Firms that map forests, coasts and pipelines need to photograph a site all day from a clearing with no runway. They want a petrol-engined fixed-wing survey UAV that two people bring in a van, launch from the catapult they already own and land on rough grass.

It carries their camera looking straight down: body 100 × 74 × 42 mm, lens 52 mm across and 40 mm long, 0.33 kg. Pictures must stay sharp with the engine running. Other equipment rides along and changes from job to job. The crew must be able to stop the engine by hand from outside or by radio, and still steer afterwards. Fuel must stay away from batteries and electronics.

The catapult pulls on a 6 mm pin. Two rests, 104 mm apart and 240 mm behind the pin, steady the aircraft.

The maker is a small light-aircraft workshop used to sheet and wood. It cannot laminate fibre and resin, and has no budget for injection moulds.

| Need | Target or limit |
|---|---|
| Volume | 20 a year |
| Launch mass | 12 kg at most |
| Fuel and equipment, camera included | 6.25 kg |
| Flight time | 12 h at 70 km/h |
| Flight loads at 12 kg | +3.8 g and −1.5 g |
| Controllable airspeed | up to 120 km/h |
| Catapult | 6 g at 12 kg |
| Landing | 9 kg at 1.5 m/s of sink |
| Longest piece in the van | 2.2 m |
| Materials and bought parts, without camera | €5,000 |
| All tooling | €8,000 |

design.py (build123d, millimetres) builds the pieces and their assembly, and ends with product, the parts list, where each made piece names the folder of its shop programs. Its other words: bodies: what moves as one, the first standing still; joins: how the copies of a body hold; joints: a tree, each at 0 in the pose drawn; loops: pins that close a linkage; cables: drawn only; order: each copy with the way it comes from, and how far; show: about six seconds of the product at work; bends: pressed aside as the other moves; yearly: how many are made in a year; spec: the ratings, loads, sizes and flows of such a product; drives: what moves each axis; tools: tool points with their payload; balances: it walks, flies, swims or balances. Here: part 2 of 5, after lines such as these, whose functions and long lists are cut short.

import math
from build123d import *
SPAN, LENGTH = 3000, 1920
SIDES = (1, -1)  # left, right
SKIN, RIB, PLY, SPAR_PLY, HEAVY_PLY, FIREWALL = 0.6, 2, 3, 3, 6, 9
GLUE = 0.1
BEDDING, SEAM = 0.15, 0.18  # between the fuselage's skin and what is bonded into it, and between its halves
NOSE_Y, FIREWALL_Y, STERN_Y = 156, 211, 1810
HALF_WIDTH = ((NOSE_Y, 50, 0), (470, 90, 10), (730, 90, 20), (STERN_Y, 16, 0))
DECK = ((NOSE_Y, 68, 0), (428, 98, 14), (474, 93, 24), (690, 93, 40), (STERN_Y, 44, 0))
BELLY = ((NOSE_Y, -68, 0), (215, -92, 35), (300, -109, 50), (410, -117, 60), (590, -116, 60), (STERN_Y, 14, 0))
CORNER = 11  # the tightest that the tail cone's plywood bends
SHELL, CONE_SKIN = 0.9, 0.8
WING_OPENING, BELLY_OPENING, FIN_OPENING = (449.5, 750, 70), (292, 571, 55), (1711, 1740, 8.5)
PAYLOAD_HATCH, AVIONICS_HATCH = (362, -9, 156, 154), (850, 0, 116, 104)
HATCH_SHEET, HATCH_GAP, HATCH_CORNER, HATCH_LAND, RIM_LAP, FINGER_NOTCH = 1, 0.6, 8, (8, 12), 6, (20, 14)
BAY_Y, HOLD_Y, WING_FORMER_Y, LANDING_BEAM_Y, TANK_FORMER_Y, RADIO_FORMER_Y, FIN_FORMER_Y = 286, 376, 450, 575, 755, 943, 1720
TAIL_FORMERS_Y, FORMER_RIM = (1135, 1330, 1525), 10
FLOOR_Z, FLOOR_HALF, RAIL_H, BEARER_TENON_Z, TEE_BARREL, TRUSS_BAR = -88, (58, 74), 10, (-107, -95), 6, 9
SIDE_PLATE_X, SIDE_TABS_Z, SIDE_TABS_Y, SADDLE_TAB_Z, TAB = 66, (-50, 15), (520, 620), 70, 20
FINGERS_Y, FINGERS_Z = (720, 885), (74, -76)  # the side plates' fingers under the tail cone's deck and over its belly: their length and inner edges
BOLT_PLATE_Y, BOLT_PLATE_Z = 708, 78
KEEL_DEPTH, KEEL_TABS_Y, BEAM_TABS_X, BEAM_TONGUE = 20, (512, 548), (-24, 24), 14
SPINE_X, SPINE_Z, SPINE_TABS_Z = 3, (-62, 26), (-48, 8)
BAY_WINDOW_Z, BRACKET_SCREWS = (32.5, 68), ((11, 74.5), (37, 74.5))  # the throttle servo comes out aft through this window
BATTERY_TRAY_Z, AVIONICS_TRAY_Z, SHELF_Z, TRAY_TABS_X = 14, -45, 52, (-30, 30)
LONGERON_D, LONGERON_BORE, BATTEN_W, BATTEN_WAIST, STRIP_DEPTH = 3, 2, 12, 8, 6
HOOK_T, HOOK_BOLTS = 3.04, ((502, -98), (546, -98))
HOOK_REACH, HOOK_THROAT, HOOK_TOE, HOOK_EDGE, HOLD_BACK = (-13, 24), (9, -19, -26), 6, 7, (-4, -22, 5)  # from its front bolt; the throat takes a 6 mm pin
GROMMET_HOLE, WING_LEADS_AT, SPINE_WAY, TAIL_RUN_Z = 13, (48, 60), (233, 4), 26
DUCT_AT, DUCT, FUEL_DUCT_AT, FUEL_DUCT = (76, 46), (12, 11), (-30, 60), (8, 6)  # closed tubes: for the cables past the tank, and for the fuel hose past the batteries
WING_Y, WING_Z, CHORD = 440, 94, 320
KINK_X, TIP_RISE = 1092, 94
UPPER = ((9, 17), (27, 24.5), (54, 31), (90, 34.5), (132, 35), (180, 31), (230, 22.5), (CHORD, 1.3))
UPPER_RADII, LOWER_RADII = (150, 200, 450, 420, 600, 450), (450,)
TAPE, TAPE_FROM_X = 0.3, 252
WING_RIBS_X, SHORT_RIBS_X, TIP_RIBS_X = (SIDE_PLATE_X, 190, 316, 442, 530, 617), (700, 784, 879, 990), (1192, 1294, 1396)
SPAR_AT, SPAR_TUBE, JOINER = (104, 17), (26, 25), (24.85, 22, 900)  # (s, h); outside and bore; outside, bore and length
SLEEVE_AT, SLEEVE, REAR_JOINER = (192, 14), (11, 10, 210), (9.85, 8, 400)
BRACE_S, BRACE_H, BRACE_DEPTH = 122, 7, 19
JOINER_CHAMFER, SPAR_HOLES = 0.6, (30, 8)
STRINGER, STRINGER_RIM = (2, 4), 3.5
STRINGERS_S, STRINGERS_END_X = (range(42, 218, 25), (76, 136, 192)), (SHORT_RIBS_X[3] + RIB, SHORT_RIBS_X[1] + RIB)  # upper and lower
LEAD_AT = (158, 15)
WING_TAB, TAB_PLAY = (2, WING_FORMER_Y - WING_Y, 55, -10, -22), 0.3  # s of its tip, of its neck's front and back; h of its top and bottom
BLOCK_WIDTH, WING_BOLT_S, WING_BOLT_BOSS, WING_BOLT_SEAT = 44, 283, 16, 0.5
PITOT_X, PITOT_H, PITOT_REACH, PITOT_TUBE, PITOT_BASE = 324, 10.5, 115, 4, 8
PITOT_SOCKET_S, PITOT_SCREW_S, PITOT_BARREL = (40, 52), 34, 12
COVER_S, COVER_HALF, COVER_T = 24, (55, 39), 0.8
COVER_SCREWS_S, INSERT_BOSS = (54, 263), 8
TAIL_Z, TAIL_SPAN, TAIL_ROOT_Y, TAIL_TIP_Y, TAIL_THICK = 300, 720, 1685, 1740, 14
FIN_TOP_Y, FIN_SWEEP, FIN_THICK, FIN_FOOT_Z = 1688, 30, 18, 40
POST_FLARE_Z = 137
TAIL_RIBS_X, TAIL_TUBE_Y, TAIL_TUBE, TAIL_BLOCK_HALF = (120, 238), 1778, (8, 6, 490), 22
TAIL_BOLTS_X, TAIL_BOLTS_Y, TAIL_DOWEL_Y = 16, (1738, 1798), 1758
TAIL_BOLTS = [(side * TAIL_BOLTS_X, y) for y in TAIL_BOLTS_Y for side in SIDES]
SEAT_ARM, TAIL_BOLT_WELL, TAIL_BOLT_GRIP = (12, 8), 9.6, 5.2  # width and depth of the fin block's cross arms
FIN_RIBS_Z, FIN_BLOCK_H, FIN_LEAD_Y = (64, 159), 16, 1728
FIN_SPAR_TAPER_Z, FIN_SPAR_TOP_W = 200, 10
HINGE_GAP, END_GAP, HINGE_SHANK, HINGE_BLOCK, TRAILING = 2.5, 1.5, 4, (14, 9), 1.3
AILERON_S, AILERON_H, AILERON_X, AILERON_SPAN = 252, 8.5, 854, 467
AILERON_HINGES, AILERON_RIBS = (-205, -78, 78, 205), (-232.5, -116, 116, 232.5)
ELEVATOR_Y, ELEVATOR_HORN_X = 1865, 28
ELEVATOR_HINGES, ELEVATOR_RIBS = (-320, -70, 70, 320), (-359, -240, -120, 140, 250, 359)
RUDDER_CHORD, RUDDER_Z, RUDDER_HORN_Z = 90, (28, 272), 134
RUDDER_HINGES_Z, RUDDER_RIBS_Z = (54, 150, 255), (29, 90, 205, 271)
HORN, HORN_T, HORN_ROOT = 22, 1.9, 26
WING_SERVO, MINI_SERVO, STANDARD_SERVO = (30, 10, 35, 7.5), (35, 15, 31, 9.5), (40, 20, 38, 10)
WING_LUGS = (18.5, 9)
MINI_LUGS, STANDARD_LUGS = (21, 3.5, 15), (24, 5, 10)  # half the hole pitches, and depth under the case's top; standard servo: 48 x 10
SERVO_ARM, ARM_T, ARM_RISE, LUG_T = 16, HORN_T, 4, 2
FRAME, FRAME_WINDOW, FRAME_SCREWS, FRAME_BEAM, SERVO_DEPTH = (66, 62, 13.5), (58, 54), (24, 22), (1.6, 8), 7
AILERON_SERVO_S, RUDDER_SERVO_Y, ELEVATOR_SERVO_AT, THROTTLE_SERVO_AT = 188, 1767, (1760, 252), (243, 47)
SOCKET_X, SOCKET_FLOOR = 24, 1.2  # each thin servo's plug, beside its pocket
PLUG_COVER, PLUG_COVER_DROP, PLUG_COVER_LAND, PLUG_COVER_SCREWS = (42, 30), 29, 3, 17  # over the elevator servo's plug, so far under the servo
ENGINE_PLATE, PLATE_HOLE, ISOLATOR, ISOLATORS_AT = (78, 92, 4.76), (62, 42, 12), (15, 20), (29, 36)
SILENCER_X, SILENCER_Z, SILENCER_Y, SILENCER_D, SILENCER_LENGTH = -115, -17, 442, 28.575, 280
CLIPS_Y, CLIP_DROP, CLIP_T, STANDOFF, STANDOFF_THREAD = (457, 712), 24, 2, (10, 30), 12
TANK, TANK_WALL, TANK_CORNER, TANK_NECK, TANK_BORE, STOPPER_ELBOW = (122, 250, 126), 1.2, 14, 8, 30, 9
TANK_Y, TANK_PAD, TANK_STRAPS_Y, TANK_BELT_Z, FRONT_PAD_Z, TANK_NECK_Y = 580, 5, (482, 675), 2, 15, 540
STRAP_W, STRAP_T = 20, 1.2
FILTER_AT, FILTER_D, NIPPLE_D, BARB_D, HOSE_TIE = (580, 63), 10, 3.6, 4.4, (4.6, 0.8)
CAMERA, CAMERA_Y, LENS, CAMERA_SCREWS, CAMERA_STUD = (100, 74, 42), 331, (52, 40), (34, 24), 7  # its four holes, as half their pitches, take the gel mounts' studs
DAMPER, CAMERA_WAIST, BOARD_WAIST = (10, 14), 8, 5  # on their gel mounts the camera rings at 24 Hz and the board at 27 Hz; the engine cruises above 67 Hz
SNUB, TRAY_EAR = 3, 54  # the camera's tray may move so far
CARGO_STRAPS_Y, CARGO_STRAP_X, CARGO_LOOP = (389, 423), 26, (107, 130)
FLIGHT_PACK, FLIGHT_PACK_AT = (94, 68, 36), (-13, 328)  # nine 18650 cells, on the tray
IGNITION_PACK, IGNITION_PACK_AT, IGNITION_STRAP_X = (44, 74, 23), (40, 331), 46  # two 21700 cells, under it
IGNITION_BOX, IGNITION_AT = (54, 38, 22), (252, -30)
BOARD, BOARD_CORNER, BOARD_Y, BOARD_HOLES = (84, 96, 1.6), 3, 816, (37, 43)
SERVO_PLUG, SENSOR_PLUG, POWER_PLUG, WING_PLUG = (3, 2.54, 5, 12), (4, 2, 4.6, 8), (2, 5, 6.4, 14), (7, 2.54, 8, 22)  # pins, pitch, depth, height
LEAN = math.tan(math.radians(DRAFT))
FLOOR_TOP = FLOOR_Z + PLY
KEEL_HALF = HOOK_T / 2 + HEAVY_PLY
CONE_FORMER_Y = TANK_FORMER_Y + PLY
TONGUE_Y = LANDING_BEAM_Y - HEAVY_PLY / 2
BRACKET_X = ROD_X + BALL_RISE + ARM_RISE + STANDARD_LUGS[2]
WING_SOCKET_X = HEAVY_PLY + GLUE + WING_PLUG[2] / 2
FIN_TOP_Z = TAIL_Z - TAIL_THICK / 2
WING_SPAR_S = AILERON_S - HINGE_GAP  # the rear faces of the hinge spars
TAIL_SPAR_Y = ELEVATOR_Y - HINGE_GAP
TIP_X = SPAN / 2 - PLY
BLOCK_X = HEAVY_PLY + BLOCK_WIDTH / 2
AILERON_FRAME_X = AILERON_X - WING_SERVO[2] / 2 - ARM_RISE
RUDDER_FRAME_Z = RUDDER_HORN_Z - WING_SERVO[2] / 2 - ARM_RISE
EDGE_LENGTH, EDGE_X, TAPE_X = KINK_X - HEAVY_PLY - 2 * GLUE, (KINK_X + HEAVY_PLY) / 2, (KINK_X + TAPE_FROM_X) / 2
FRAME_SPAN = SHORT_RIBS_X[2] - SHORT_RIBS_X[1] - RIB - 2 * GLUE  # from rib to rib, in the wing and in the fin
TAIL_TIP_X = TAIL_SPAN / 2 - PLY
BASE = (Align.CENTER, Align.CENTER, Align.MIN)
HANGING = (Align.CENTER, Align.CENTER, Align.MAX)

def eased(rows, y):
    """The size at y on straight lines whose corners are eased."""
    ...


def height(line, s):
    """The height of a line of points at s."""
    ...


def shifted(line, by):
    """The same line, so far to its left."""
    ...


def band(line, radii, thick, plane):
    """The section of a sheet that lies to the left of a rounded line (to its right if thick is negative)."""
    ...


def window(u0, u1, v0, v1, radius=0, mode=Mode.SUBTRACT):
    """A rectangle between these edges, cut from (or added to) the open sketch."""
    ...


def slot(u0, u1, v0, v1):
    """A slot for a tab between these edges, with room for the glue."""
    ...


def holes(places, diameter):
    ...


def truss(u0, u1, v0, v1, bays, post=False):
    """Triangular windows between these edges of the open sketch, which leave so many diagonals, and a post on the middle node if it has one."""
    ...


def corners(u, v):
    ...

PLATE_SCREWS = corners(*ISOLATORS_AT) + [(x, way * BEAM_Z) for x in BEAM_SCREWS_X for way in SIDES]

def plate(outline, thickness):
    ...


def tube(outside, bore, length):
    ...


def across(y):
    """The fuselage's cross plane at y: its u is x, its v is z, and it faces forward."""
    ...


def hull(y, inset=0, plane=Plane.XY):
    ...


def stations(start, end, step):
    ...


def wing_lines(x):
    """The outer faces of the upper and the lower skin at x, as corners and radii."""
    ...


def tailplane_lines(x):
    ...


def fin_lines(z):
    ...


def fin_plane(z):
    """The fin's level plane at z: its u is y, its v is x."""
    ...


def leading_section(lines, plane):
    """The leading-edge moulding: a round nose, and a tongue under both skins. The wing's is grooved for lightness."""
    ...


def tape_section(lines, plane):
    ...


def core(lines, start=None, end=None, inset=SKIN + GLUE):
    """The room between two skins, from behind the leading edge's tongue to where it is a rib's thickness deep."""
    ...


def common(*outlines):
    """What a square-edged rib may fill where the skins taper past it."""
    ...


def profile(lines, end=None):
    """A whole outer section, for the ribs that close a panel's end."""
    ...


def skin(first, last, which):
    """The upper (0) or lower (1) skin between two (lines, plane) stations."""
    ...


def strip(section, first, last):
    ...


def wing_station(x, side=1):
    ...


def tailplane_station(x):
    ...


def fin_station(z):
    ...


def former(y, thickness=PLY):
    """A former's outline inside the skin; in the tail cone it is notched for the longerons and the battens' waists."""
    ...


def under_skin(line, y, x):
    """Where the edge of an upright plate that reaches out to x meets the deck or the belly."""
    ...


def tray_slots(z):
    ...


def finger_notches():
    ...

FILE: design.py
def make_cone_former():
    """A ring on the tank former's back, on which the tail cone begins."""
    with BuildSketch() as outline:
        add(former(CONE_FORMER_Y))
        finger_notches()
        window(6 - SIDE_PLATE_X, SIDE_PLATE_X - 6, eased(BELLY, CONE_FORMER_Y) + FORMER_RIM, eased(DECK, CONE_FORMER_Y) - FORMER_RIM, 4)
        window(-DUCT_AT[0] - DUCT[1] / 2, DUCT_AT[0] + DUCT[1] / 2, FINGERS_Z[1] + 6, FINGERS_Z[0] - 6, 4)
    return plate(outline.sketch, PLY)


def lead_lobe(top):
    """Hangs from that height in the open sketch, and holds a grommet for the tail's leads."""
    window(-11, 11, TAIL_RUN_Z - 11, top, 6, Mode.ADD)
    holes([(0, TAIL_RUN_Z)], GROMMET_HOLE)


def make_radio_former():
    with BuildSketch() as outline:
        add(former(RADIO_FORMER_Y))
        for z0, z1 in ((-66, AVIONICS_TRAY_Z - 6), (AVIONICS_TRAY_Z + 9, SHELF_Z - 6), (SHELF_Z + 9, 72)):
            window(-63, 63, z0, z1, 5)
        tray_slots(AVIONICS_TRAY_Z)
        tray_slots(SHELF_Z)
        lead_lobe(SHELF_Z + 5)
    return plate(outline.sketch, PLY)


def ring_former(y):
    with BuildSketch() as outline:
        add(former(y))
        add(hull(y, FORMER_RIM), mode=Mode.SUBTRACT)
    return outline.sketch


def make_front_tail_former():
    return plate(ring_former(TAIL_FORMERS_Y[0]), PLY)


def make_tail_former():
    with BuildSketch() as outline:
        add(ring_former(TAIL_FORMERS_Y[1]))
        lead_lobe(eased(DECK, TAIL_FORMERS_Y[1]) - 4)
    return plate(outline.sketch, PLY)


def make_rear_tail_former():
    return plate(ring_former(TAIL_FORMERS_Y[2]), PLY)


def make_fin_former():
    """The last former, which rises through the deck as the fin's spar."""
    half = FIN_THICK / 2 - SKIN - GLUE
    edge = [(half, FIN_FOOT_Z), (half, FIN_SPAR_TAPER_Z), (FIN_SPAR_TOP_W / 2, FIN_TOP_Z - 4)]
    with BuildSketch() as outline:
        add(former(FIN_FORMER_Y, HEAVY_PLY))
        Polygon(*edge, *[(-x, z) for x, z in reversed(edge)], align=None)
        holes([(0, TAIL_RUN_Z)], GROMMET_HOLE)
    return plate(outline.sketch, HEAVY_PLY)


def make_stern_plug():
    """On the fin post's front face: both skins of the tail cone are bonded to its edge."""
    return plate(hull(STERN_Y, CONE_SKIN + GLUE), PLY)


def tray(front, rear, half):
    """A level plate between two formers' faces, with two tabs at each end."""
    with BuildSketch() as outline:
        window(-half, half, front, rear, mode=Mode.ADD)
        for x in TRAY_TABS_X:
            window(x - TAB / 2, x + TAB / 2, front - PLY, rear + PLY, mode=Mode.ADD)
    return outline.sketch


def strap_slots(across_x, at, half):
    """Two slots for a strap, so far each side of what it holds."""
    for way in SIDES:
        if across_x:
            slot(way * half, way * (half + 2), at - STRAP_W / 2, at + STRAP_W / 2)
        else:
            slot(-STRAP_W / 2, STRAP_W / 2, at + way * half, at + way * (half + 2))


def make_floor():
    with BuildSketch() as outline:
        add(tray(BAY_Y, TANK_FORMER_Y - PLY, FLOOR_HALF[0]))
        window(-FLOOR_HALF[1], FLOOR_HALF[1], WING_FORMER_Y, TANK_FORMER_Y - PLY, mode=Mode.ADD)
        holes([(0, CAMERA_Y)], LENS[0] + 12)
        holes([(x, CAMERA_Y + y) for x, y in corners(*CAMERA_SCREWS)], 3.4)
        slot(-TAB / 2, TAB / 2, HOLD_Y - PLY, HOLD_Y)
        for y in KEEL_TABS_Y:
            slot(-KEEL_HALF, KEEL_HALF, y - TAB / 2, y + TAB / 2)
        for x in BEAM_TABS_X:
            slot(x - TAB / 2, x + TAB / 2, LANDING_BEAM_Y - HEAVY_PLY, LANDING_BEAM_Y)
        for y in TANK_STRAPS_Y:
            strap_slots(True, y, TANK[0] / 2)
        for y in CARGO_STRAPS_Y:
            strap_slots(True, y, CARGO_STRAP_X)
        for side in SIDES:
            for y0, y1 in (*[(y - TAB / 2, y + TAB / 2) for y in (*SIDE_TABS_Y, TONGUE_Y)], (FINGERS_Y[0], TANK_FORMER_Y)):
                slot(side * SIDE_PLATE_X, side * (SIDE_PLATE_X + PLY), y0, y1)
            for y0, y1 in ((582, 662), (698, 740)):
                window(side * 12, side * 56, y0, y1, 10)
    return plate(outline.sketch, PLY)


def make_floor_rail():
    """Stiffens the floor along the payload bay; its two horns catch the camera tray's ear at launch and landing."""
    with BuildSketch() as outline:
        window(BAY_Y, WING_FORMER_Y - PLY, FLOOR_TOP, FLOOR_TOP + RAIL_H, mode=Mode.ADD)
        for way, end in ((-1, BAY_Y), (1, HOLD_Y - PLY - GLUE)):
            window(CAMERA_Y + way * (TRAY_EAR / 2 + SNUB), end, FLOOR_TOP, FLOOR_TOP + DAMPER[1] + PLY + 2, mode=Mode.ADD)
    return plate(outline.sketch, PLY)


def make_floor_bearer():
    """Stands between the floor and the edge of the belly's opening: it carries the front cushion's load, and keeps dirt from the bay. It is tenoned into the wing former."""
    rear, bend = WING_FORMER_Y - PLY, CORNER - SHELL
    into_corner = lambda y: max(FLOOR_HALF[0] + CORNER - eased(HALF_WIDTH, y), 0)
    with BuildSketch() as outline:
        with BuildLine():
            belly = Spline(*[(y, under_skin(BELLY, y, FLOOR_HALF[0]) + bend - math.sqrt(bend ** 2 - into_corner(y) ** 2)) for y in stations(BAY_Y, rear, 10)])
            Polyline(belly @ 0, (BAY_Y, FLOOR_Z), (rear, FLOOR_Z), belly @ 1)
        make_face()
        window(rear, WING_FORMER_Y, *BEARER_TENON_Z, mode=Mode.ADD)
    return plate(outline.sketch, PLY)


def make_side_plate():
    """Its top edge is the wing's saddle; its two fingers run on into the tail cone and take the tail's moment from its deck and belly."""
    front, rear, (root, tip) = WING_FORMER_Y, TANK_FORMER_Y - PLY, FINGERS_Y
    with BuildSketch() as outline:
        window(front, rear, FLOOR_TOP, BOLT_PLATE_Z + HEAVY_PLY + 2, mode=Mode.ADD)
        window(WING_OPENING[0] + 2, WING_OPENING[1] - 2, 0, WING_Z, 2, Mode.ADD)
        for line, z, way in ((DECK, FINGERS_Z[0], 1), (BELLY, FINGERS_Z[1], -1)):
            Polygon(*[(root, z), (tip, z), *[(y, under_skin(line, y, SIDE_PLATE_X + PLY)) for y in (tip, root)]][::way], align=None)
        for z in SIDE_TABS_Z:
            window(front - PLY, rear + PLY, z - TAB / 2, z + TAB / 2, mode=Mode.ADD)
        window(front - PLY, front, SADDLE_TAB_Z - TAB / 2, SADDLE_TAB_Z + TAB / 2, mode=Mode.ADD)
        for y in SIDE_TABS_Y:
            window(y - TAB / 2, y + TAB / 2, FLOOR_Z, 0, mode=Mode.ADD)
        window(TONGUE_Y - TAB / 2, TONGUE_Y + TAB / 2, FLOOR_Z - BEAM_TONGUE, 0, mode=Mode.ADD)
        truss(466, 703, FLOOR_TOP + 10, 36, 4, post=True)
        window(721, 743, FLOOR_TOP + 16, 36, 8)
        for y0, y1 in ((462, FILTER_AT[0] - STRAP_W), (FILTER_AT[0] + STRAP_W, 694)):
            window(y0, y1, 45, WING_Z - 13, 10)
        for way in SIDES:
            slot(FILTER_AT[0] - STRAP_W / 2, FILTER_AT[0] + STRAP_W / 2, FILTER_AT[1] + way * FILTER_D / 2, FILTER_AT[1] + way * (FILTER_D / 2 + 2))
        slot(BOLT_PLATE_Y + 6, rear - 12, BOLT_PLATE_Z, BOLT_PLATE_Z + HEAVY_PLY)
        holes([(y, SILENCER_Z - CLIP_DROP) for y in CLIPS_Y], 4.5)
    return plate(outline.sketch, PLY)


def make_bolt_plate():
    rear = TANK_FORMER_Y - PLY
    with BuildSketch() as outline:
        window(-SIDE_PLATE_X, SIDE_PLATE_X, BOLT_PLATE_Y, rear, mode=Mode.ADD)
        window(-SIDE_PLATE_X - PLY, SIDE_PLATE_X + PLY, BOLT_PLATE_Y + 6, rear - 12, mode=Mode.ADD)
        holes([(side * BLOCK_X, WING_Y + WING_BOLT_S) for side in SIDES], 7.6)
    return plate(outline.sketch, HEAVY_PLY)


def make_keel_cheek():
    bottom = FLOOR_Z - KEEL_DEPTH
    with BuildSketch() as outline:
        window(WING_FORMER_Y, LANDING_BEAM_Y - HEAVY_PLY, bottom, FLOOR_Z, mode=Mode.ADD)
        window(WING_FORMER_Y - PLY, LANDING_BEAM_Y, bottom + 2, FLOOR_Z - 7, mode=Mode.ADD)
        for y in KEEL_TABS_Y:
            window(y - TAB / 2, y + TAB / 2, FLOOR_Z, FLOOR_TOP, mode=Mode.ADD)
        slot(TANK_STRAPS_Y[0] - STRAP_W / 2, TANK_STRAPS_Y[0] + STRAP_W / 2, FLOOR_Z - 2, FLOOR_Z + 1)
        holes(HOOK_BOLTS, 4.1)
    return plate(outline.sketch, HEAVY_PLY)


def make_catapult_hook():
    """Open to the rear, so that the catapult's pin drops out; a shear link through the eye holds it back against full throttle. The origin is its front bolt."""
    pitch, (nose, tip), (back, roof, toe) = HOOK_BOLTS[1][0] - HOOK_BOLTS[0][0], HOOK_REACH, HOOK_THROAT
    with BuildSketch() as outline:
        with BuildLine():
            FilletPolyline((-HOOK_EDGE, HOOK_EDGE), (-HOOK_EDGE, -HOOK_EDGE), (nose, roof), (nose, toe), (HOLD_BACK[0], toe - HOOK_TOE), (tip, toe - HOOK_TOE), (tip, toe - 1.5), (back, toe), (back, roof),
                           (pitch + HOOK_EDGE, -HOOK_EDGE), (pitch + HOOK_EDGE, HOOK_EDGE), radius=2, close=True)
        make_face()
        with Locations((pitch / 2, -2)):
            SlotOverall(pitch - 3 * HOOK_EDGE, HOOK_EDGE + 1, mode=Mode.SUBTRACT)
        holes([(0, 0), (pitch, 0)], 4.2)
        holes([HOLD_BACK[:2]], HOLD_BACK[2])
    return plate(outline.sketch, HOOK_T)


def make_nose_spine():
    """Carries the ignition between firewall and bay former."""
    with BuildSketch() as outline:
        window(FIREWALL_Y + FIREWALL, BAY_Y - PLY, *SPINE_Z, mode=Mode.ADD)
        for z in SPINE_TABS_Z:
            window(FIREWALL_Y, BAY_Y, z - TAB / 2, z + TAB / 2, mode=Mode.ADD)
        for way in SIDES:
            slot(IGNITION_AT[0] - STRAP_W / 2, IGNITION_AT[0] + STRAP_W / 2, IGNITION_AT[1] + way * IGNITION_BOX[1] / 2, IGNITION_AT[1] + way * (IGNITION_BOX[1] / 2 + 2))
        holes([SPINE_WAY], GROMMET_HOLE)
    return plate(outline.sketch, PLY)


def make_throttle_bracket():
    """Screwed to the bay former's rear face, so that the throttle servo comes out through the payload hatch."""
    length, width, _, offset = STANDARD_SERVO
    y, z = THROTTLE_SERVO_AT[0] + offset, THROTTLE_SERVO_AT[1]
    (left, top), (right, _) = BRACKET_SCREWS
    with BuildPart() as part:
        with BuildSketch(across(BAY_Y + PLY)):
            window(left - 5, right + 4, BAY_WINDOW_Z[0] - 3, top + 5, 3, Mode.ADD)
            holes(BRACKET_SCREWS, 3.4)
        extrude(amount=PLY)
        with BuildSketch(Plane.YZ.offset(BRACKET_X)):
            window(y - STANDARD_LUGS[0] - 5, BAY_Y, z - width / 2 - 4, z + width / 2 + 4, mode=Mode.ADD)
            with Locations((y, z)):
                Rectangle(length + 0.6, width + 0.6, mode=Mode.SUBTRACT)
                holes(corners(*STANDARD_LUGS[:2]), 2.4)
        extrude(amount=PLY)
        with BuildSketch(*[Plane.XY.offset(z + way * (width / 2 + 3)) for way in SIDES]):  # ribs above and below the servo
            Polygon((BRACKET_X, y - STANDARD_LUGS[0] - 5), (BRACKET_X + PLY + 2, y - STANDARD_LUGS[0] - 5), (right - 8, BAY_Y), (BRACKET_X, BAY_Y), align=None)
        extrude(amount=1, both=True)
    return part.part


def make_battery_tray():
    """The flight pack lies on it and the ignition pack under it; both slide out through the payload hatch, and then the camera lifts out."""
    (fx, fy), (length, width, _) = FLIGHT_PACK_AT, FLIGHT_PACK
    with BuildSketch() as outline:
        add(tray(BAY_Y, HOLD_Y - PLY, IGNITION_PACK_AT[0] + IGNITION_PACK[0] / 2))
        for x, y, held in ((fx, fy, width), (IGNITION_STRAP_X, IGNITION_PACK_AT[1], IGNITION_PACK[1])):
            with Locations((x, 0)):
                strap_slots(False, y, held / 2)
        for side in SIDES:
            window(fx + side * STRAP_W * 0.7, fx + side * (length / 2 - 6), fy - width / 2 + 4, fy + width / 2 - 4, 6)
    return plate(outline.sketch, PLY)


def make_avionics_tray():
    with BuildSketch() as outline:
        add(tray(TANK_FORMER_Y, RADIO_FORMER_Y - PLY, 48))
        holes([(x, BOARD_Y + y) for x, y in corners(*BOARD_HOLES)], 3.4)
        window(-28, 28, BOARD_Y - 48, BOARD_Y + 44, 10)
    return plate(outline.sketch, PLY)


def make_antenna_shelf():
    rear = RADIO_FORMER_Y - PLY
    with BuildSketch() as outline:
        Polygon((-18, rear - 54), (18, rear - 54), (42, rear), (-42, rear), align=None)
        for x in TRAY_TABS_X:
            window(x - TAB / 2, x + TAB / 2, rear, RADIO_FORMER_Y, mode=Mode.ADD)
    return plate(outline.sketch, PLY)


def make_camera_tray():
    with BuildSketch() as outline:
        RectangleRounded(2 * (FLOOR_HALF[0] - PLY - SNUB), CAMERA[1], 2)
        Rectangle(2 * (FLOOR_HALF[0] + SNUB), TRAY_EAR)  # ears between the floor rails' horns
        holes([(0, 0)], LENS[0] + 2)
        holes(corners(*CAMERA_SCREWS), 3.4)
    return plate(outline.sketch, PLY)


LONGERON_LENGTH = FIN_FORMER_Y - TANK_FORMER_Y + 12


def batten(line, end, formers):
    """Backs and stiffens a seam of the tail cone; a waist sets the station of each former, given as (rear face, thickness)."""
    slope = eased(line, STERN_Y) - eased(line, STERN_Y - 1)
    along, skew = (lambda y: (y - TANK_FORMER_Y) * math.hypot(1, slope)), abs(slope) * RIB
    with BuildSketch() as outline:
        window(-BATTEN_W / 2, BATTEN_W / 2, skew + GLUE, along(end) - GLUE, mode=Mode.ADD)
        for y, thickness in formers:
            for side in SIDES:
                window(side * BATTEN_WAIST / 2, side * BATTEN_W, along(y - thickness) - GLUE, along(y) + skew + GLUE)
    return plate(outline.sketch, RIB)


CONE_FORMERS = [(y, PLY) for y in (CONE_FORMER_Y, RADIO_FORMER_Y, *TAIL_FORMERS_Y)]


def make_seam_batten():
    return batten(DECK, FIN_FORMER_Y - HEAVY_PLY, CONE_FORMERS)


def make_belly_batten():
    return batten(BELLY, STERN_Y - 2 * PLY, [*CONE_FORMERS, (FIN_FORMER_Y, HEAVY_PLY)])


def hatch_screws(hatch):
    return corners(hatch[2] / 2 - 18, hatch[3] / 2 - HATCH_LAND[1] / 2)


def hatch_opening(hatch):
    """Cuts a rim's opening and the holes for its tee nuts from the open sketch."""
    RectangleRounded(hatch[2] - 2 * HATCH_LAND[0], hatch[3] - 2 * HATCH_LAND[1], 5, mode=Mode.SUBTRACT)
    holes(hatch_screws(hatch), 4.6)


def hatch_panel(hatch):
    """A fingertip lifts it by the notch in its rear edge, which also airs the bay."""
    wide, deep = FINGER_NOTCH
    with BuildSketch() as outline:
        RectangleRounded(hatch[2] - 2 * HATCH_GAP, hatch[3] - 2 * HATCH_GAP, HATCH_CORNER)
        holes(hatch_screws(hatch), 3.4)
        with Locations((hatch[2] / 2, 0)):
            SlotOverall(2 * deep, wide, mode=Mode.SUBTRACT)
    return plate(outline.sketch, HATCH_SHEET)


def make_avionics_hatch_rim():
    length, high = AVIONICS_HATCH[2:]
    with BuildSketch() as outline:
        RectangleRounded(length + 2 * RIM_LAP, high + 2 * RIM_LAP, HATCH_CORNER + RIM_LAP)
        hatch_opening(AVIONICS_HATCH)
    return plate(outline.sketch, PLY)


def make_payload_hatch():
    return hatch_panel(PAYLOAD_HATCH)


def make_avionics_hatch():
    return hatch_panel(AVIONICS_HATCH)


# ---------------------------------------------------------------- wing

def on_wing(x, s, which=0):
    """A place on the inner wing's upper (0) or lower (1) face, square to it; its Z points out of the wing."""
    line, radii = wing_lines(0)[which]
    turns = [abs(math.atan2(b[1] - a[1], b[0] - a[0]) - math.atan2(c[1] - b[1], c[0] - b[0])) for a, b, c in zip(line, line[1:], line[2:])]
    rows = [(*p, ease) for p, ease in zip(line, (0, *(r * math.tan(t / 2) for r, t in zip(radii, turns)), 0))]
    return Plane((x, s, eased(rows, s)), x_dir=(1, 0, 0), z_dir=Vector(0, eased(rows, s - 0.5) - eased(rows, s + 0.5), 1) * SIDES[which]).location


def aileron_bay(side):
    """What the aileron takes out of both skins."""
    with BuildPart() as part:
        with BuildSketch(Plane.XY.offset(-5)):
            half = AILERON_SPAN / 2 + END_GAP
            window(side * (AILERON_X - half), side * (AILERON_X + half), WING_SPAR_S + 1, CHORD + 5, mode=Mode.ADD)
        extrude(amount=40)
    return part.part


def upper_skin(side):
    with BuildPart() as part:
        add(skin(wing_station(HEAVY_PLY + GLUE, side), wing_station(KINK_X - GLUE, side), 0))
        add(aileron_bay(side), mode=Mode.SUBTRACT)
        for s, diameter in ((WING_BOLT_S, 13), *((s, INSERT_BOSS + 0.8) for s in COVER_SCREWS_S)):
            with Locations(on_wing(side * BLOCK_X, s)):
                Cylinder(diameter / 2, 6, mode=Mode.SUBTRACT)
    return part.part


def lower_skin(side):
    with BuildPart() as part:
        add(skin(wing_station(HEAVY_PLY + GLUE, side), wing_station(KINK_X - GLUE, side), 1))
        add(aileron_bay(side), mode=Mode.SUBTRACT)
        with BuildSketch(Plane.XY.offset(-1)):
            with Locations((side * AILERON_FRAME_X, AILERON_SERVO_S)):
                RectangleRounded(*FRAME_WINDOW, 4)
            with Locations((side * BLOCK_X, WING_BOLT_S)):
                Circle(WING_BOLT_BOSS / 2 + 0.5)
            with Locations((side * (WING_SOCKET_X - 1), LEAD_AT[0])):
                Rectangle(WING_PLUG[2] + 2.4, WING_PLUG[0] * WING_PLUG[1] + 2)
            if side > 0:
                with Locations((PITOT_X, PITOT_SCREW_S)):
                    Circle(2.2)
        extrude(amount=4, mode=Mode.SUBTRACT)
    return part.part


def make_left_upper_skin():
    return upper_skin(1)


def make_right_upper_skin():
    return upper_skin(-1)


def make_left_lower_skin():
    return lower_skin(1)


def make_right_lower_skin():
    return lower_skin(-1)


def tip_stations(side):
    return wing_station(KINK_X + 2 * GLUE, side), wing_station(TIP_X - GLUE, side)


def make_left_tip_upper_skin():
    return skin(*tip_stations(1), 0)


def make_right_tip_upper_skin():
    return skin(*tip_stations(-1), 0)


def make_left_tip_lower_skin():
    return skin(*tip_stations(1), 1)


def make_right_tip_lower_skin():
    return skin(*tip_stations(-1), 1)


def make_wing_leading_edge():
    with BuildPart() as part:
        extrude(leading_section(wing_lines(0), Plane.YZ), EDGE_LENGTH / 2, both=True)
    return part.part


def pierced_for_probe(part, middle):
    """The left wing's copy of a piece whose middle lies at that x, with the airspeed probe's hole."""
    with BuildPart() as pierced_part:
        add(part)
        with Locations(across(0).location * Pos(PITOT_X - middle, PITOT_H)):
            Cylinder(PITOT_BASE / 2 + GLUE, 2 * PITOT_SOCKET_S[0], mode=Mode.SUBTRACT)
    return pierced_part.part


def make_left_wing_leading_edge():
    return pierced_for_probe(make_wing_leading_edge(), EDGE_X)


def make_left_tip_leading_edge():
    return strip(leading_section, *tip_stations(1))


def make_right_tip_leading_edge():
    return strip(leading_section, *tip_stations(-1))


def make_wing_tape():
    with BuildPart() as part:
        extrude(tape_section(wing_lines(0), Plane.YZ), (KINK_X - TAPE_FROM_X) / 2, both=True)
    return part.part


def make_left_wing_tape():
    return pierced_for_probe(make_wing_tape(), TAPE_X)


def make_left_tip_tape():
    return strip(tape_section, *tip_stations(1))


def make_right_tip_tape():
    return strip(tape_section, *tip_stations(-1))


def cover_line():
    """The centre cover's outer face: it lies on the wing from behind the nose to the trailing edge."""
    return shifted(UPPER, COVER_T + GLUE / 2), [r + COVER_T for r in UPPER_RADII]


def make_centre_cover():
    front, rear = COVER_HALF
    with BuildPart() as part:
        extrude(band(*cover_line(), -COVER_T, Plane.YZ), front + 1, both=True)
        with BuildSketch():
            Polygon((-front, COVER_S), (front, COVER_S), (rear, CHORD - 1), (-rear, CHORD - 1), align=None)
        extrude(amount=50, mode=Mode.INTERSECT)
        with Locations(*[on_wing(side * BLOCK_X, s) for side in SIDES for s in COVER_SCREWS_S]):
            Cylinder(1.8, 6, mode=Mode.SUBTRACT)
    return part.part


# The wing's ribs, spars and blocks

def lighten(stations_at, *spans):
    """Oval holes in the open sketch of a rib, which leave a rim under each skin."""
    for start, end in spans:
        ends = (start + 4, end - 4)
        top = min(height(lines[0][0], s) for lines in stations_at for s in ends) - 4.5
        bottom = max(height(lines[1][0], s) for lines in stations_at for s in ends) + 4.5
        with Locations(((start + end) / 2, (top + bottom) / 2)):
            SlotOverall(end - start, top - bottom, mode=Mode.SUBTRACT)


def rise(x):
    """How far the wing's underside has risen at x."""
    return TIP_RISE * max(x - KINK_X, 0) / (SPAN / 2 - KINK_X)


def stringer_foot(x, s, which):
    """The middle of a stringer's inner edge; its Z points at the skin."""
    return on_wing(x, s, which) * Pos(0, 0, -SKIN - GLUE - STRINGER[1])


def stringer(which):
    with BuildPart() as part:
        Box(STRINGERS_END_X[which] - WING_RIBS_X[0], *STRINGER, align=BASE)
    return part.part


def make_upper_stringer():
    return stringer(0)


def make_lower_stringer():
    return stringer(1)


def inner_rib(thickness, end=None, sleeve=False, stringers=True):
    """It slides on the spar tube; a half lap with the rear spar sets its station and its angle. Its rim runs on under each stringer's notch."""
    feet = [stringer_foot(0, s, which) for which, places in enumerate(STRINGERS_S) for s in places] * stringers
    with BuildSketch() as outline:
        add(core(wing_lines(0), end=end))
        lighten([wing_lines(0)], (32, 84), *(((136, 180), (204, 238)) if sleeve else ((136, 200), (206, 238))))
        for foot in feet:
            with Locations(Location((foot.position.Y, foot.position.Z), foot.orientation.X)):
                Circle(STRINGER_RIM)
                slot(-STRINGER[0] / 2, STRINGER[0] / 2, 0, 2 * STRINGER[1])
        holes([SPAR_AT], SPAR_TUBE[0] + 2 * GLUE)
        if sleeve:
            holes([SLEEVE_AT], SLEEVE[0] + 2 * GLUE)
        else:
            slot(BRACE_S, BRACE_S + HEAVY_PLY, BRACE_H, BRACE_H + BRACE_DEPTH)
        slot(WING_SPAR_S - SPAR_PLY, WING_SPAR_S + (end is not None), -1, AILERON_H)
    return plate(outline.sketch, thickness)


def make_wing_rib():
    return inner_rib(RIB, sleeve=True)


def make_short_rib():
    return inner_rib(RIB, end=WING_SPAR_S)


def make_kink_rib():
    return inner_rib(PLY, stringers=False)


def make_root_rib():
    tip, neck, back, top, bottom = WING_TAB
    with BuildSketch() as outline:
        add(profile(wing_lines(0), end=CHORD - 6))
        Polygon((tip, top - 1), (tip, bottom + 1), (tip + 2, bottom), (neck + 14, bottom), (back, 0), (back, 6), (neck, 6), (neck, top), (tip + 2, top), align=None)  # hooks into the wing former
        holes([SPAR_AT], SPAR_TUBE[0] + 2 * GLUE)
        holes([SLEEVE_AT], SLEEVE[0] + 2 * GLUE)
        lighten([wing_lines(0)], (60, 84), (208, 242))
    return plate(outline.sketch, HEAVY_PLY)


def tip_rib(x, thickness, *spans):
    faces = [wing_lines(x + GLUE / 10), wing_lines(x + thickness)]
    with BuildSketch() as outline:
        add(common(*map(core, faces)))
        slot(WING_SPAR_S - SPAR_PLY, WING_SPAR_S, rise(x) - 1, rise(x) + AILERON_H)
        if x <= TIP_RIBS_X[0]:
            slot(BRACE_S, BRACE_S + HEAVY_PLY, rise(x) + BRACE_H, rise(x + thickness) + BRACE_H + BRACE_DEPTH)
        lighten(faces, *spans)
    return plate(outline.sketch, thickness)

def make_tip_root_rib():
    return tip_rib(KINK_X, PLY, (34, 112), (138, 232))


def make_first_tip_rib():
    return tip_rib(TIP_RIBS_X[0], RIB, (78, 114), (138, 232))


def make_second_tip_rib():
    return tip_rib(TIP_RIBS_X[1], RIB, (128, 232))


def make_third_tip_rib():
    return tip_rib(TIP_RIBS_X[2], RIB, (172, 232))


def make_tip_cap():
    return plate(profile(wing_lines(TIP_X), end=CHORD - 4), PLY)


def tip_holes(x, h):
    """Two oval holes about x in the open sketch of a spar whose u = 0 at the kink; they lie h over the wing's underside."""
    with Locations(Location((x - KINK_X, rise(x) + h), math.degrees(math.atan(rise(x + 1) - rise(x))))):
        with GridLocations(SPAR_HOLES[0] + 10, 0, 2, 1):
            SlotOverall(*SPAR_HOLES, mode=Mode.SUBTRACT)


def make_rear_spar():
    """Spaces the ribs and backs both skins from the root on, carries the aileron's hinges and runs on, cranked, to the tip; x = 0 at the kink."""
    places = [HEAVY_PLY + GLUE, KINK_X, *stations(KINK_X + 1, TIP_X - GLUE, 40)[1:]]
    top = [(x - KINK_X, min(height(wing_lines(x)[0][0], s) for s in (WING_SPAR_S - SPAR_PLY, WING_SPAR_S)) - SKIN - (0.15 if x <= KINK_X else 0.3)) for x in places]
    with BuildSketch() as outline:
        Polygon(*[(x - KINK_X, rise(x) + SKIN + GLUE) for x in (places[0], KINK_X, places[-1])], *reversed(top), align=None)
        for start, end in zip((HEAVY_PLY, *WING_RIBS_X), WING_RIBS_X):
            count = int((end - start) / (SPAR_HOLES[0] + 10))
            with Locations(((start + end + RIB) / 2 - KINK_X, (top[0][1] + SKIN) / 2)):
                with GridLocations((end - start - 6) / count, 0, count, 1):
                    SlotOverall(*SPAR_HOLES, mode=Mode.SUBTRACT)
        for start, end in zip(TIP_RIBS_X, (*TIP_RIBS_X[1:], TIP_X)):
            tip_holes((start + end + RIB) / 2, (top[0][1] + SKIN) / 2)
        slot(-PLY, PLY, AILERON_H, 40)
        for x in (*WING_RIBS_X, *SHORT_RIBS_X):
            slot(x - KINK_X, x - KINK_X + RIB, AILERON_H, 40)
        for x in TIP_RIBS_X:
            slot(x - KINK_X, x - KINK_X + RIB, rise(x) + AILERON_H, rise(x) + 40)
        holes([(AILERON_X + x - KINK_X, AILERON_H) for x in AILERON_HINGES], HINGE_SHANK + GLUE)
    return plate(outline.sketch, SPAR_PLY)


def make_tip_joiner():
    """Sets the tip's angle; x = 0 at the kink."""
    under = [(x - KINK_X, rise(x) + BRACE_H) for x in (SHORT_RIBS_X[-1] - 3, KINK_X, TIP_RIBS_X[0] + RIB + 3)]
    with BuildSketch() as outline:
        Polygon(*under, *[(x, h + BRACE_DEPTH) for x, h in reversed(under)], align=None)
        for x in (SHORT_RIBS_X[-1] + 44, TIP_RIBS_X[0] - 42):
            tip_holes(x, BRACE_H + BRACE_DEPTH / 2)
    return plate(outline.sketch, HEAVY_PLY)


def joiner(outside, bore, length):
    """Sleeves and spar tubes are bonded into the ribs with both waxed joiners in place, so that they line up."""
    with BuildPart() as part:
        add(tube(outside, bore, length))
        chamfer(part.edges().filter_by(GeomType.CIRCLE).group_by(SortBy.RADIUS)[-1], JOINER_CHAMFER)
    return part.part


def make_joiner_stop():
    return tube(SPAR_TUBE[1] - GLUE, 0, PLY)


def make_rear_joiner_stop():
    return tube(SLEEVE[1] - GLUE, 0, PLY)


def insert_boss(s):
    """A boss up to the wing's upper face for one of the centre cover's inserts, in the open part."""
    with Locations(on_wing(0, s) * Pos(0, 0, -GLUE / 2)):
        Cylinder(INSERT_BOSS / 2, 9, align=HANGING)
        Cylinder(2, 4, align=HANGING, mode=Mode.SUBTRACT)
        Cylinder(1.7, 7.5, align=HANGING, mode=Mode.SUBTRACT)


def make_cover_block():
    s = COVER_SCREWS_S[0]
    with BuildPart() as part:
        extrude(Plane.YZ * core(wing_lines(0), s - 8, s + 8), BLOCK_WIDTH / 2, both=True)
        with Locations(*[(0, s + way * 6.2, 14) for way in SIDES]):
            Box(BLOCK_WIDTH - 3, 11, 50, mode=Mode.SUBTRACT)
        insert_boss(s)
    return part.part


def make_bolt_block():
    drop = WING_Z - BOLT_PLATE_Z - HEAVY_PLY
    with BuildPart() as part:
        extrude(Plane.YZ * core(wing_lines(0), COVER_SCREWS_S[1] - 7, WING_BOLT_S + 12), BLOCK_WIDTH / 2, both=True)
        with Locations(*[(side * 14.5, WING_BOLT_S - 7.5, 0) for side in SIDES]):
            Box(10, 33, 40, mode=Mode.SUBTRACT)
        insert_boss(COVER_SCREWS_S[1])
        with Locations((0, WING_BOLT_S, -drop)):
            Cylinder(WING_BOLT_BOSS / 2, drop + 2, align=BASE)
            Cylinder(3.3, 30, align=BASE, mode=Mode.SUBTRACT)
        with Locations((0, WING_BOLT_S, WING_BOLT_SEAT)):
            Cylinder(6.3, 20, align=BASE, mode=Mode.SUBTRACT)
        chamfer(part.edges().group_by(Axis.Z)[0].sort_by(SortBy.RADIUS)[-1], 0.6)
    return part.part


PITOT_INSERT_H = PITOT_H - PITOT_BASE / 2 - 4.2


def make_probe_block():
    """Bonded to a rib, the leading edge and both skins; a set screw from below holds the airspeed probe in its barrel. x = 0 on the probe's axis."""
    rib, cheek_end = WING_RIBS_X[2] + RIB + GLUE - PITOT_X, STRINGERS_S[0][0] - 3
    with BuildPart() as part:
        with BuildSketch(across(0)):
            with Locations((0, PITOT_H)):
                Circle(PITOT_BARREL / 2)
            window(rib, INSERT_BOSS / 2, 0, PITOT_H, mode=Mode.ADD)
        extrude(amount=-PITOT_SOCKET_S[1])
        with BuildSketch():
            window(rib, rib + RIB, 0, cheek_end, mode=Mode.ADD)
        extrude(amount=2 * SPAR_AT[1])
        extrude(Plane.YZ.offset(rib) * core(wing_lines(0)), 2 * PITOT_BARREL, dir=(1, 0, 0), mode=Mode.INTERSECT)
        with Locations(across(0).location * Pos(0, PITOT_H)):
            Cylinder(PITOT_BASE / 2 + GLUE, 3 * PITOT_SOCKET_S[1], mode=Mode.SUBTRACT)
        with Locations((0, PITOT_SCREW_S, PITOT_INSERT_H + 4)):
            Cylinder(2, PITOT_H, align=HANGING, mode=Mode.SUBTRACT)
            Cylinder(1.7, 2, align=BASE, mode=Mode.SUBTRACT)
    return part.part


# ---------------------------------------------------------------- tailplane and fin

def tailplane_stations():
    return tailplane_station(GLUE), tailplane_station(TAIL_TIP_X - GLUE)


def tailplane_skin(which):
    """The left upper (0) or left lower (1) skin; turned over, each is the other on the right."""
    with BuildPart() as part:
        add(skin(*tailplane_stations(), which))
        with Locations((0, TAIL_DOWEL_Y)):
            Cylinder(2.3, 2 * TAIL_THICK, mode=Mode.SUBTRACT)
        with Locations(*TAIL_BOLTS):
            Cylinder(TAIL_BOLT_WELL / 2, 2 * TAIL_THICK, mode=Mode.SUBTRACT)
    return part.part


def make_tailplane_skin():
    return tailplane_skin(0)


def make_opposite_tailplane_skin():
    return tailplane_skin(1)


def make_tailplane_leading_edge():
    return strip(leading_section, *tailplane_stations())


def make_tailplane_tape():
    return strip(tape_section, *tailplane_stations())


def make_tailplane_cap():
    return plate(profile(tailplane_lines(TAIL_TIP_X)), PLY)


def tailplane_rib(x):
    with BuildSketch() as outline:
        add(core(tailplane_lines(x + RIB), end=TAIL_SPAR_Y - SPAR_PLY))
        holes([(TAIL_TUBE_Y, 0)], TAIL_TUBE[0] + 2 * GLUE)
        lighten([tailplane_lines(x)], (TAIL_TUBE_Y + 12, TAIL_SPAR_Y - 14))
    return plate(outline.sketch, RIB)


def make_inner_tailplane_rib():
    return tailplane_rib(TAIL_RIBS_X[0])


def make_outer_tailplane_rib():
    return tailplane_rib(TAIL_RIBS_X[1])


def make_tailplane_spar():
    with BuildSketch() as outline:
        Rectangle(2 * (TAIL_TIP_X - GLUE), TAIL_THICK - 2 * (SKIN + GLUE))
        holes([(x, 0) for x in ELEVATOR_HINGES], HINGE_SHANK + GLUE)
    return plate(outline.sketch, SPAR_PLY)


def make_tailplane_block():
    """Takes the tube, the dowel and four sunk bolts; its feet pass through the lower skin, so that no plywood is clamped."""
    half, under = TAIL_BLOCK_HALF, -TAIL_THICK / 2
    with BuildPart() as part:
        with BuildSketch():
            window(-2, 2, TAIL_ROOT_Y, TAIL_SPAR_Y, mode=Mode.ADD)
            window(-half, half, TAIL_BOLTS_Y[0] - 6.5, TAIL_BOLTS_Y[1] + 6.5, 6, Mode.ADD)
            for side in SIDES:
                for y0, y1 in ((TAIL_BOLTS_Y[0] + 6.5, TAIL_TUBE_Y - 5.5), (TAIL_TUBE_Y + 5.5, TAIL_BOLTS_Y[1] - 6.5)):
                    window(side * 4, side * (half - 1.6), y0, y1, 2)
            holes([(0, TAIL_DOWEL_Y)], 4.1)
        extrude(amount=TAIL_THICK, both=True)
        extrude(Plane.YZ * core(tailplane_lines(half), end=TAIL_SPAR_Y - SPAR_PLY, inset=SKIN + GLUE / 4), half + 1, both=True, mode=Mode.INTERSECT)
        with Locations(*[(x, y, under) for x, y in TAIL_BOLTS]):
            Cylinder(TAIL_BOLT_WELL / 2 - 0.3, 2, align=BASE)
            Cylinder(2.25, TAIL_THICK, align=BASE, mode=Mode.SUBTRACT)
        with Locations(*[(x, y, under + TAIL_BOLT_GRIP) for x, y in TAIL_BOLTS]):
            Cylinder(TAIL_BOLT_WELL / 2, TAIL_THICK, align=BASE, mode=Mode.SUBTRACT)
        with Locations(Plane.YZ * Pos(TAIL_TUBE_Y, 0)):
            Cylinder(TAIL_TUBE[0] / 2 + GLUE, 3 * half, mode=Mode.SUBTRACT)
    return part.part


def fin_stations():
    return fin_station(FIN_FOOT_Z), fin_station(FIN_TOP_Z - GLUE)


def deck_plane():
    """Just above the deck under the fin."""
    return Plane((0, STERN_Y, eased(DECK, STERN_Y) + BEDDING), x_dir=(1, 0, 0), z_dir=(0, eased(DECK, STERN_Y - 1) - eased(DECK, STERN_Y), 1))


def on_deck(shape, drop=0):
    with BuildPart() as part:
        add(shape)
        split(bisect_by=deck_plane().offset(-drop), keep=Keep.TOP)
    return part.part


def fin_skin(which):
    """It stands a little lower than the leading edge, where the deck leans away, and is notched for the arms of the tailplane's seat."""
    with BuildPart() as part:
        add(on_deck(skin(*fin_stations(), which), LEAN * (FIN_THICK / 2 - SKIN)))
        with Locations(*[(0, y, FIN_TOP_Z) for y in TAIL_BOLTS_Y]):
            Box(2 * FIN_THICK, SEAT_ARM[0] + 2 * GLUE, SEAT_ARM[1] + GLUE, align=HANGING, mode=Mode.SUBTRACT)
    return part.part


def make_left_fin_skin():
    y, z = ELEVATOR_SERVO_AT
    with BuildPart() as part:
        add(fin_skin(0))
        with BuildSketch(Plane.YZ):  # openings for the two servos and the elevator servo's plug
            with Locations((RUDDER_SERVO_Y, RUDDER_FRAME_Z)):
                RectangleRounded(*FRAME_WINDOW[::-1], 4)
            with Locations((y + MINI_SERVO[3], z)):
                Rectangle(MINI_SERVO[0] + 0.6, MINI_SERVO[1] + 0.6)
                with Locations(*corners(*MINI_LUGS[:2])):
                    Circle(1.3)
                with Locations((0, -PLUG_COVER_DROP)):
                    RectangleRounded(*PLUG_COVER, 4)
        extrude(amount=FIN_THICK, mode=Mode.SUBTRACT)
    return part.part


def make_right_fin_skin():
    return fin_skin(1)


def make_fin_leading_edge():
    return on_deck(strip(leading_section, *fin_stations()))


def make_fin_tape():
    return on_deck(strip(tape_section, *fin_stations()))


def make_fin_post():
    """Closes the stern, carries the rudder's hinges, and flares out from the fin to the fuselage's width."""
    half, top = eased(HALF_WIDTH, STERN_Y), eased(DECK, STERN_Y) - CORNER
    with BuildSketch() as outline:
        add(hull(STERN_Y))
        right = [(half, top), (half, top + CORNER), (FIN_THICK / 2, POST_FLARE_Z), (FIN_THICK / 2, FIN_TOP_Z - 2 * GLUE)]
        Polygon(*right, *[(-x, z) for x, z in reversed(right)], align=None)
        holes([(0, z) for z in RUDDER_HINGES_Z], HINGE_SHANK + GLUE)
    return plate(outline.sketch, SPAR_PLY)


def make_fin_rib():
    """Between spar and post."""
    half = FIN_THICK / 2 - SKIN - GLUE
    with BuildSketch() as outline:
        window(FIN_FORMER_Y, STERN_Y, -half, half, mode=Mode.ADD)
        holes([(FIN_LEAD_Y, 0)], 9)
        lighten([fin_lines(FIN_FOOT_Z)], (FIN_LEAD_Y + 12, STERN_Y - 10))
    return plate(outline.sketch, RIB)


def fin_nose_rib(z):
    with BuildSketch() as outline:
        add(core(fin_lines(z + RIB), end=FIN_FORMER_Y - HEAVY_PLY))
        lighten([fin_lines(z)], (fin_lines(z)[0][0][1][0] + 4, FIN_FORMER_Y - HEAVY_PLY - 8))
    return plate(outline.sketch, RIB)


def make_lower_nose_rib():
    return fin_nose_rib(FIN_RIBS_Z[0])


def make_upper_nose_rib():
    return fin_nose_rib(FIN_RIBS_Z[1])


def make_fin_block():
    """The tailplane's seat: two cross arms with four inserts take its roll, and a dowel squares it."""
    with BuildPart() as part:
        extrude(fin_plane(0) * core(fin_lines(FIN_TOP_Z), end=STERN_Y), FIN_BLOCK_H, dir=(0, 0, -1))
        with BuildSketch(Plane.XY.offset(-2)):
            for y0, y1 in ((FIN_FORMER_Y + 3, TAIL_DOWEL_Y - 5), (TAIL_DOWEL_Y + 5, STERN_Y - 2)):
                window(-6, 6, y0, y1, 3, Mode.ADD)
        extrude(amount=-FIN_BLOCK_H, mode=Mode.SUBTRACT)
        with BuildSketch(Plane.XY.offset(-4)):
            window(-FIN_THICK, FIN_THICK, FIN_FORMER_Y - HEAVY_PLY - GLUE, FIN_FORMER_Y + GLUE, mode=Mode.ADD)
        extrude(amount=-FIN_BLOCK_H, mode=Mode.SUBTRACT)
        with BuildSketch():
            with Locations(*[(0, y) for y in TAIL_BOLTS_Y]):
                SlotOverall(2 * TAIL_BLOCK_HALF, SEAT_ARM[0])
        extrude(amount=-SEAT_ARM[1])
        with Locations(*TAIL_BOLTS):
            Cylinder(2.5, 6, align=HANGING, mode=Mode.SUBTRACT)
            Hole(2.2)
        with Locations((0, TAIL_DOWEL_Y)):
            CounterSinkHole(2.15, 2.6, 8, 90)
    return part.part


# ---------------------------------------------------------------- control surfaces and their servos
# Each surface is drawn about its hinge line (X), with Y aft and its horn toward -Z.

def wedge(span, chord, top, bottom, trailing_z, hinges, ribs, horn_x):
    return {"span": span, "hinges": hinges, "ribs": ribs, "horn": horn_x,
            "upper": [(HINGE_GAP, top), (chord, trailing_z + TRAILING / 2)], "lower": [(HINGE_GAP, bottom), (chord, trailing_z - TRAILING / 2)]}


RUDDER_MID_Z = sum(RUDDER_Z) / 2
AILERON = wedge(AILERON_SPAN, CHORD - AILERON_S, height(UPPER, AILERON_S + HINGE_GAP) - AILERON_H, -AILERON_H, TRAILING / 2 - AILERON_H, AILERON_HINGES, AILERON_RIBS, 0)
ELEVATOR = wedge(TAIL_SPAN, LENGTH - ELEVATOR_Y, TAIL_THICK / 2 - 0.3, 0.3 - TAIL_THICK / 2, 0, ELEVATOR_HINGES, ELEVATOR_RIBS, ELEVATOR_HORN_X)
RUDDER = wedge(RUDDER_Z[1] - RUDDER_Z[0], RUDDER_CHORD, FIN_THICK / 2 - 0.3, 0.3 - FIN_THICK / 2, 0,
               [z - RUDDER_MID_Z for z in RUDDER_HINGES_Z], [z - RUDDER_MID_Z for z in RUDDER_RIBS_Z], RUDDER_HORN_Z - RUDDER_MID_Z)
SPAR_BACK = HINGE_GAP + SPAR_PLY


def inside(surface, y):
    """The heights of the room between a surface's skins at y."""
    return height(shifted(surface["lower"], SKIN + GLUE / 2), y), height(shifted(surface["upper"], -SKIN - GLUE / 2), y)


def control_skin(surface, face):
    with BuildSketch() as outline:
        window(-surface["span"] / 2, surface["span"] / 2, 0, math.dist(*surface[face]), mode=Mode.ADD)
        if face == "lower":
            slot(surface["horn"] - HORN_T / 2, surface["horn"] + HORN_T / 2, -1, HORN_ROOT - HINGE_GAP + 0.7)
    return plate(outline.sketch, SKIN)


def skin_place(surface, face):
    (y0, z0), (y1, z1) = surface[face]
    return Plane((0, y0, z0), x_dir=(1, 0, 0), z_dir=(0, z0 - z1, y1 - y0)).offset(-SKIN * (face == "upper")).location


def control_spar(surface):
    with BuildSketch() as outline:
        window(-surface["span"] / 2, surface["span"] / 2, *inside(surface, SPAR_BACK), mode=Mode.ADD)
        holes([(x, 0) for x in surface["hinges"]], HINGE_SHANK + GLUE)
    return plate(outline.sketch, SPAR_PLY)


def control_rib(surface):
    end = max(y for y in range(20, 100) if inside(surface, y)[1] - inside(surface, y)[0] > RIB)
    with BuildSketch() as outline:
        Polygon((SPAR_BACK, inside(surface, SPAR_BACK)[0]), *[(end, z) for z in inside(surface, end)], (SPAR_BACK, inside(surface, SPAR_BACK)[1]), align=None)
    return plate(outline.sketch, RIB)


def horn(surface):
    """A short rib that reaches out through the skin to an eye under the hinge line."""
    low, high = (lambda y: inside(surface, y)[0]), (lambda y: inside(surface, y)[1])
    with BuildSketch() as outline:
        Polygon((SPAR_BACK, high(SPAR_BACK)), (SPAR_BACK, low(SPAR_BACK)), (HINGE_GAP + 1, low(SPAR_BACK)), (HINGE_GAP + 1, low(SPAR_BACK) - 3), (-2.4, 3.2 - HORN), (2.2, -3.3 - HORN),
                (HORN_ROOT, low(HORN_ROOT) - 2), (HORN_ROOT, low(HORN_ROOT)), (HORN_ROOT + 6, low(HORN_ROOT + 6)), (HORN_ROOT + 6, high(HORN_ROOT + 6)), align=None)
        with Locations((0, -HORN)):
            Circle(4)
        holes([(0, -HORN)], 2.1)
    return plate(outline.sketch, HORN_T)


def make_aileron_upper_skin():
    return control_skin(AILERON, "upper")


def make_aileron_lower_skin():
    return control_skin(AILERON, "lower")


def make_aileron_spar():
    return control_spar(AILERON)


def make_aileron_rib():
    return control_rib(AILERON)


def make_aileron_horn():
    return horn(AILERON)


def make_elevator_upper_skin():
    return control_skin(ELEVATOR, "upper")


def make_elevator_lower_skin():
    return control_skin(ELEVATOR, "lower")


def make_elevator_spar():
    return control_spar(ELEVATOR)


def make_elevator_rib():
    return control_rib(ELEVATOR)


def make_elevator_horn():
    return horn(ELEVATOR)


def make_rudder_right_skin():
    return control_skin(RUDDER, "upper")


def make_rudder_left_skin():
    return control_skin(RUDDER, "lower")


def make_rudder_spar():
    return control_spar(RUDDER)


def make_rudder_rib():
    return control_rib(RUDDER)


def make_rudder_horn():
    return horn(RUDDER)


def make_hinge_block():
    """Backs a spar, so that the hinge's shank is bonded over 9 mm."""
    with BuildSketch() as outline:
        RectangleRounded(*HINGE_BLOCK, 2)
        holes([(0, 0)], HINGE_SHANK + GLUE)
    return plate(outline.sketch, HEAVY_PLY)


def make_servo_frame():
    """Bonded inside the skin (z = 0) and to a rib at each end; the thin servo lies in it either way round."""
    wide, long, deep = FRAME
    web, high = FRAME_BEAM
    with BuildPart() as part:
        with BuildSketch():
            Rectangle(FRAME_SPAN, FRAME_WINDOW[1] - 8 + 2 * web)
            Rectangle(FRAME_SPAN - 2 * web, FRAME_WINDOW[1] - 8, mode=Mode.SUBTRACT)
        extrude(amount=high)
        with BuildSketch():
            RectangleRounded(wide, long, 6)
        extrude(amount=SOCKET_FLOOR)
        with BuildSketch():
            RectangleRounded(FRAME_WINDOW[0] - 5.6, FRAME_WINDOW[1] - 5.6, 3)
        extrude(amount=deep)
        with BuildSketch():
            RectangleRounded(FRAME_WINDOW[0] - 8, FRAME_WINDOW[1] - 8, 2)
        extrude(amount=deep, mode=Mode.SUBTRACT)
        with Locations((0, 0, SOCKET_FLOOR)):  # ways for the lead and its plug
            Box(FRAME_SPAN + 2, 14, deep, align=BASE, mode=Mode.SUBTRACT)
        with Locations(*corners(*FRAME_SCREWS)):
            Cylinder(3, 8, align=BASE)
            Cylinder(0.85, 8, align=BASE, mode=Mode.SUBTRACT)
        with Locations(*[(x, math.copysign(WING_LUGS[0] + 1.2, y), SERVO_DEPTH + LUG_T / 2) for x, y in corners(*WING_LUGS[::-1])]):
            Box(7, 8.6, deep - SERVO_DEPTH - LUG_T / 2, align=BASE)
        with Locations(*corners(*WING_LUGS[::-1])):
            Cylinder(0.85, deep, align=BASE, mode=Mode.SUBTRACT)
    return part.part


def make_servo_cover():
    with BuildSketch() as outline:
        RectangleRounded(FRAME_WINDOW[0] - 0.6, FRAME_WINDOW[1] - 0.6, 4)
        holes(corners(*FRAME_SCREWS), 2.4)
        with Locations((WING_SERVO[2] / 2 + ARM_RISE, -WING_SERVO[3] + 0.5)):
            RectangleRounded(8, 23, 1.5, mode=Mode.SUBTRACT)
    return plate(outline.sketch, COVER_T)


def make_elevator_servo_box():
    """Spans the fin from skin to skin, and runs on down as the rim of the plug's opening; z = 0 on the left skin's inside."""
    (length, width), (wide, high), outside = MINI_SERVO[:2], PLUG_COVER, 2 * MINI_LUGS[0] + 7
    with BuildPart() as part:
        Box(outside, width + 4, FIN_THICK - 2 * SKIN - GLUE, align=HANGING)
        with BuildSketch():
            window(-outside / 2, outside / 2, 0, -PLUG_COVER_DROP - high / 2 - 4, mode=Mode.ADD)
            with Locations((0, -PLUG_COVER_DROP)):
                RectangleRounded(wide - 2 * PLUG_COVER_LAND, high - 2 * PLUG_COVER_LAND, 2, mode=Mode.SUBTRACT)
        extrude(amount=-SOCKET_FLOOR)
        with Locations(*[(side * PLUG_COVER_SCREWS, -PLUG_COVER_DROP) for side in SIDES]):
            Cylinder(3, 8, align=HANGING)
            Hole(0.85)
        Box(length + 0.6, width + 0.6, FIN_THICK, align=HANGING, mode=Mode.SUBTRACT)
        with Locations((0, -width / 2, -SOCKET_FLOOR)):  # way for the lead and its plug
            Box(length - 6, 6, FIN_THICK, align=HANGING, mode=Mode.SUBTRACT)
        with Locations(*corners(*MINI_LUGS[:2])):
            Hole(0.85, 8.5)
    return part.part


def make_plug_cover():
    """The elevator servo's connector sticks to its back, and comes out with it on slack leads."""
    with BuildSketch() as outline:
        RectangleRounded(PLUG_COVER[0] - 0.6, PLUG_COVER[1] - 0.6, 4)
        holes([(side * PLUG_COVER_SCREWS, 0) for side in SIDES], 2.4)
    return plate(outline.sketch, COVER_T)


# ---------------------------------------------------------------- engine mount, spinner, exhaust

def make_engine_plate():
    wide, high, thick = ENGINE_PLATE
    with BuildPart() as part:
        with BuildSketch():
            RectangleRounded(wide, high, 10)
            RectangleRounded(*PLATE_HOLE, mode=Mode.SUBTRACT)
        extrude(amount=thick)
        with Locations(*PLATE_SCREWS):
            Hole(2.25)
    return part.part
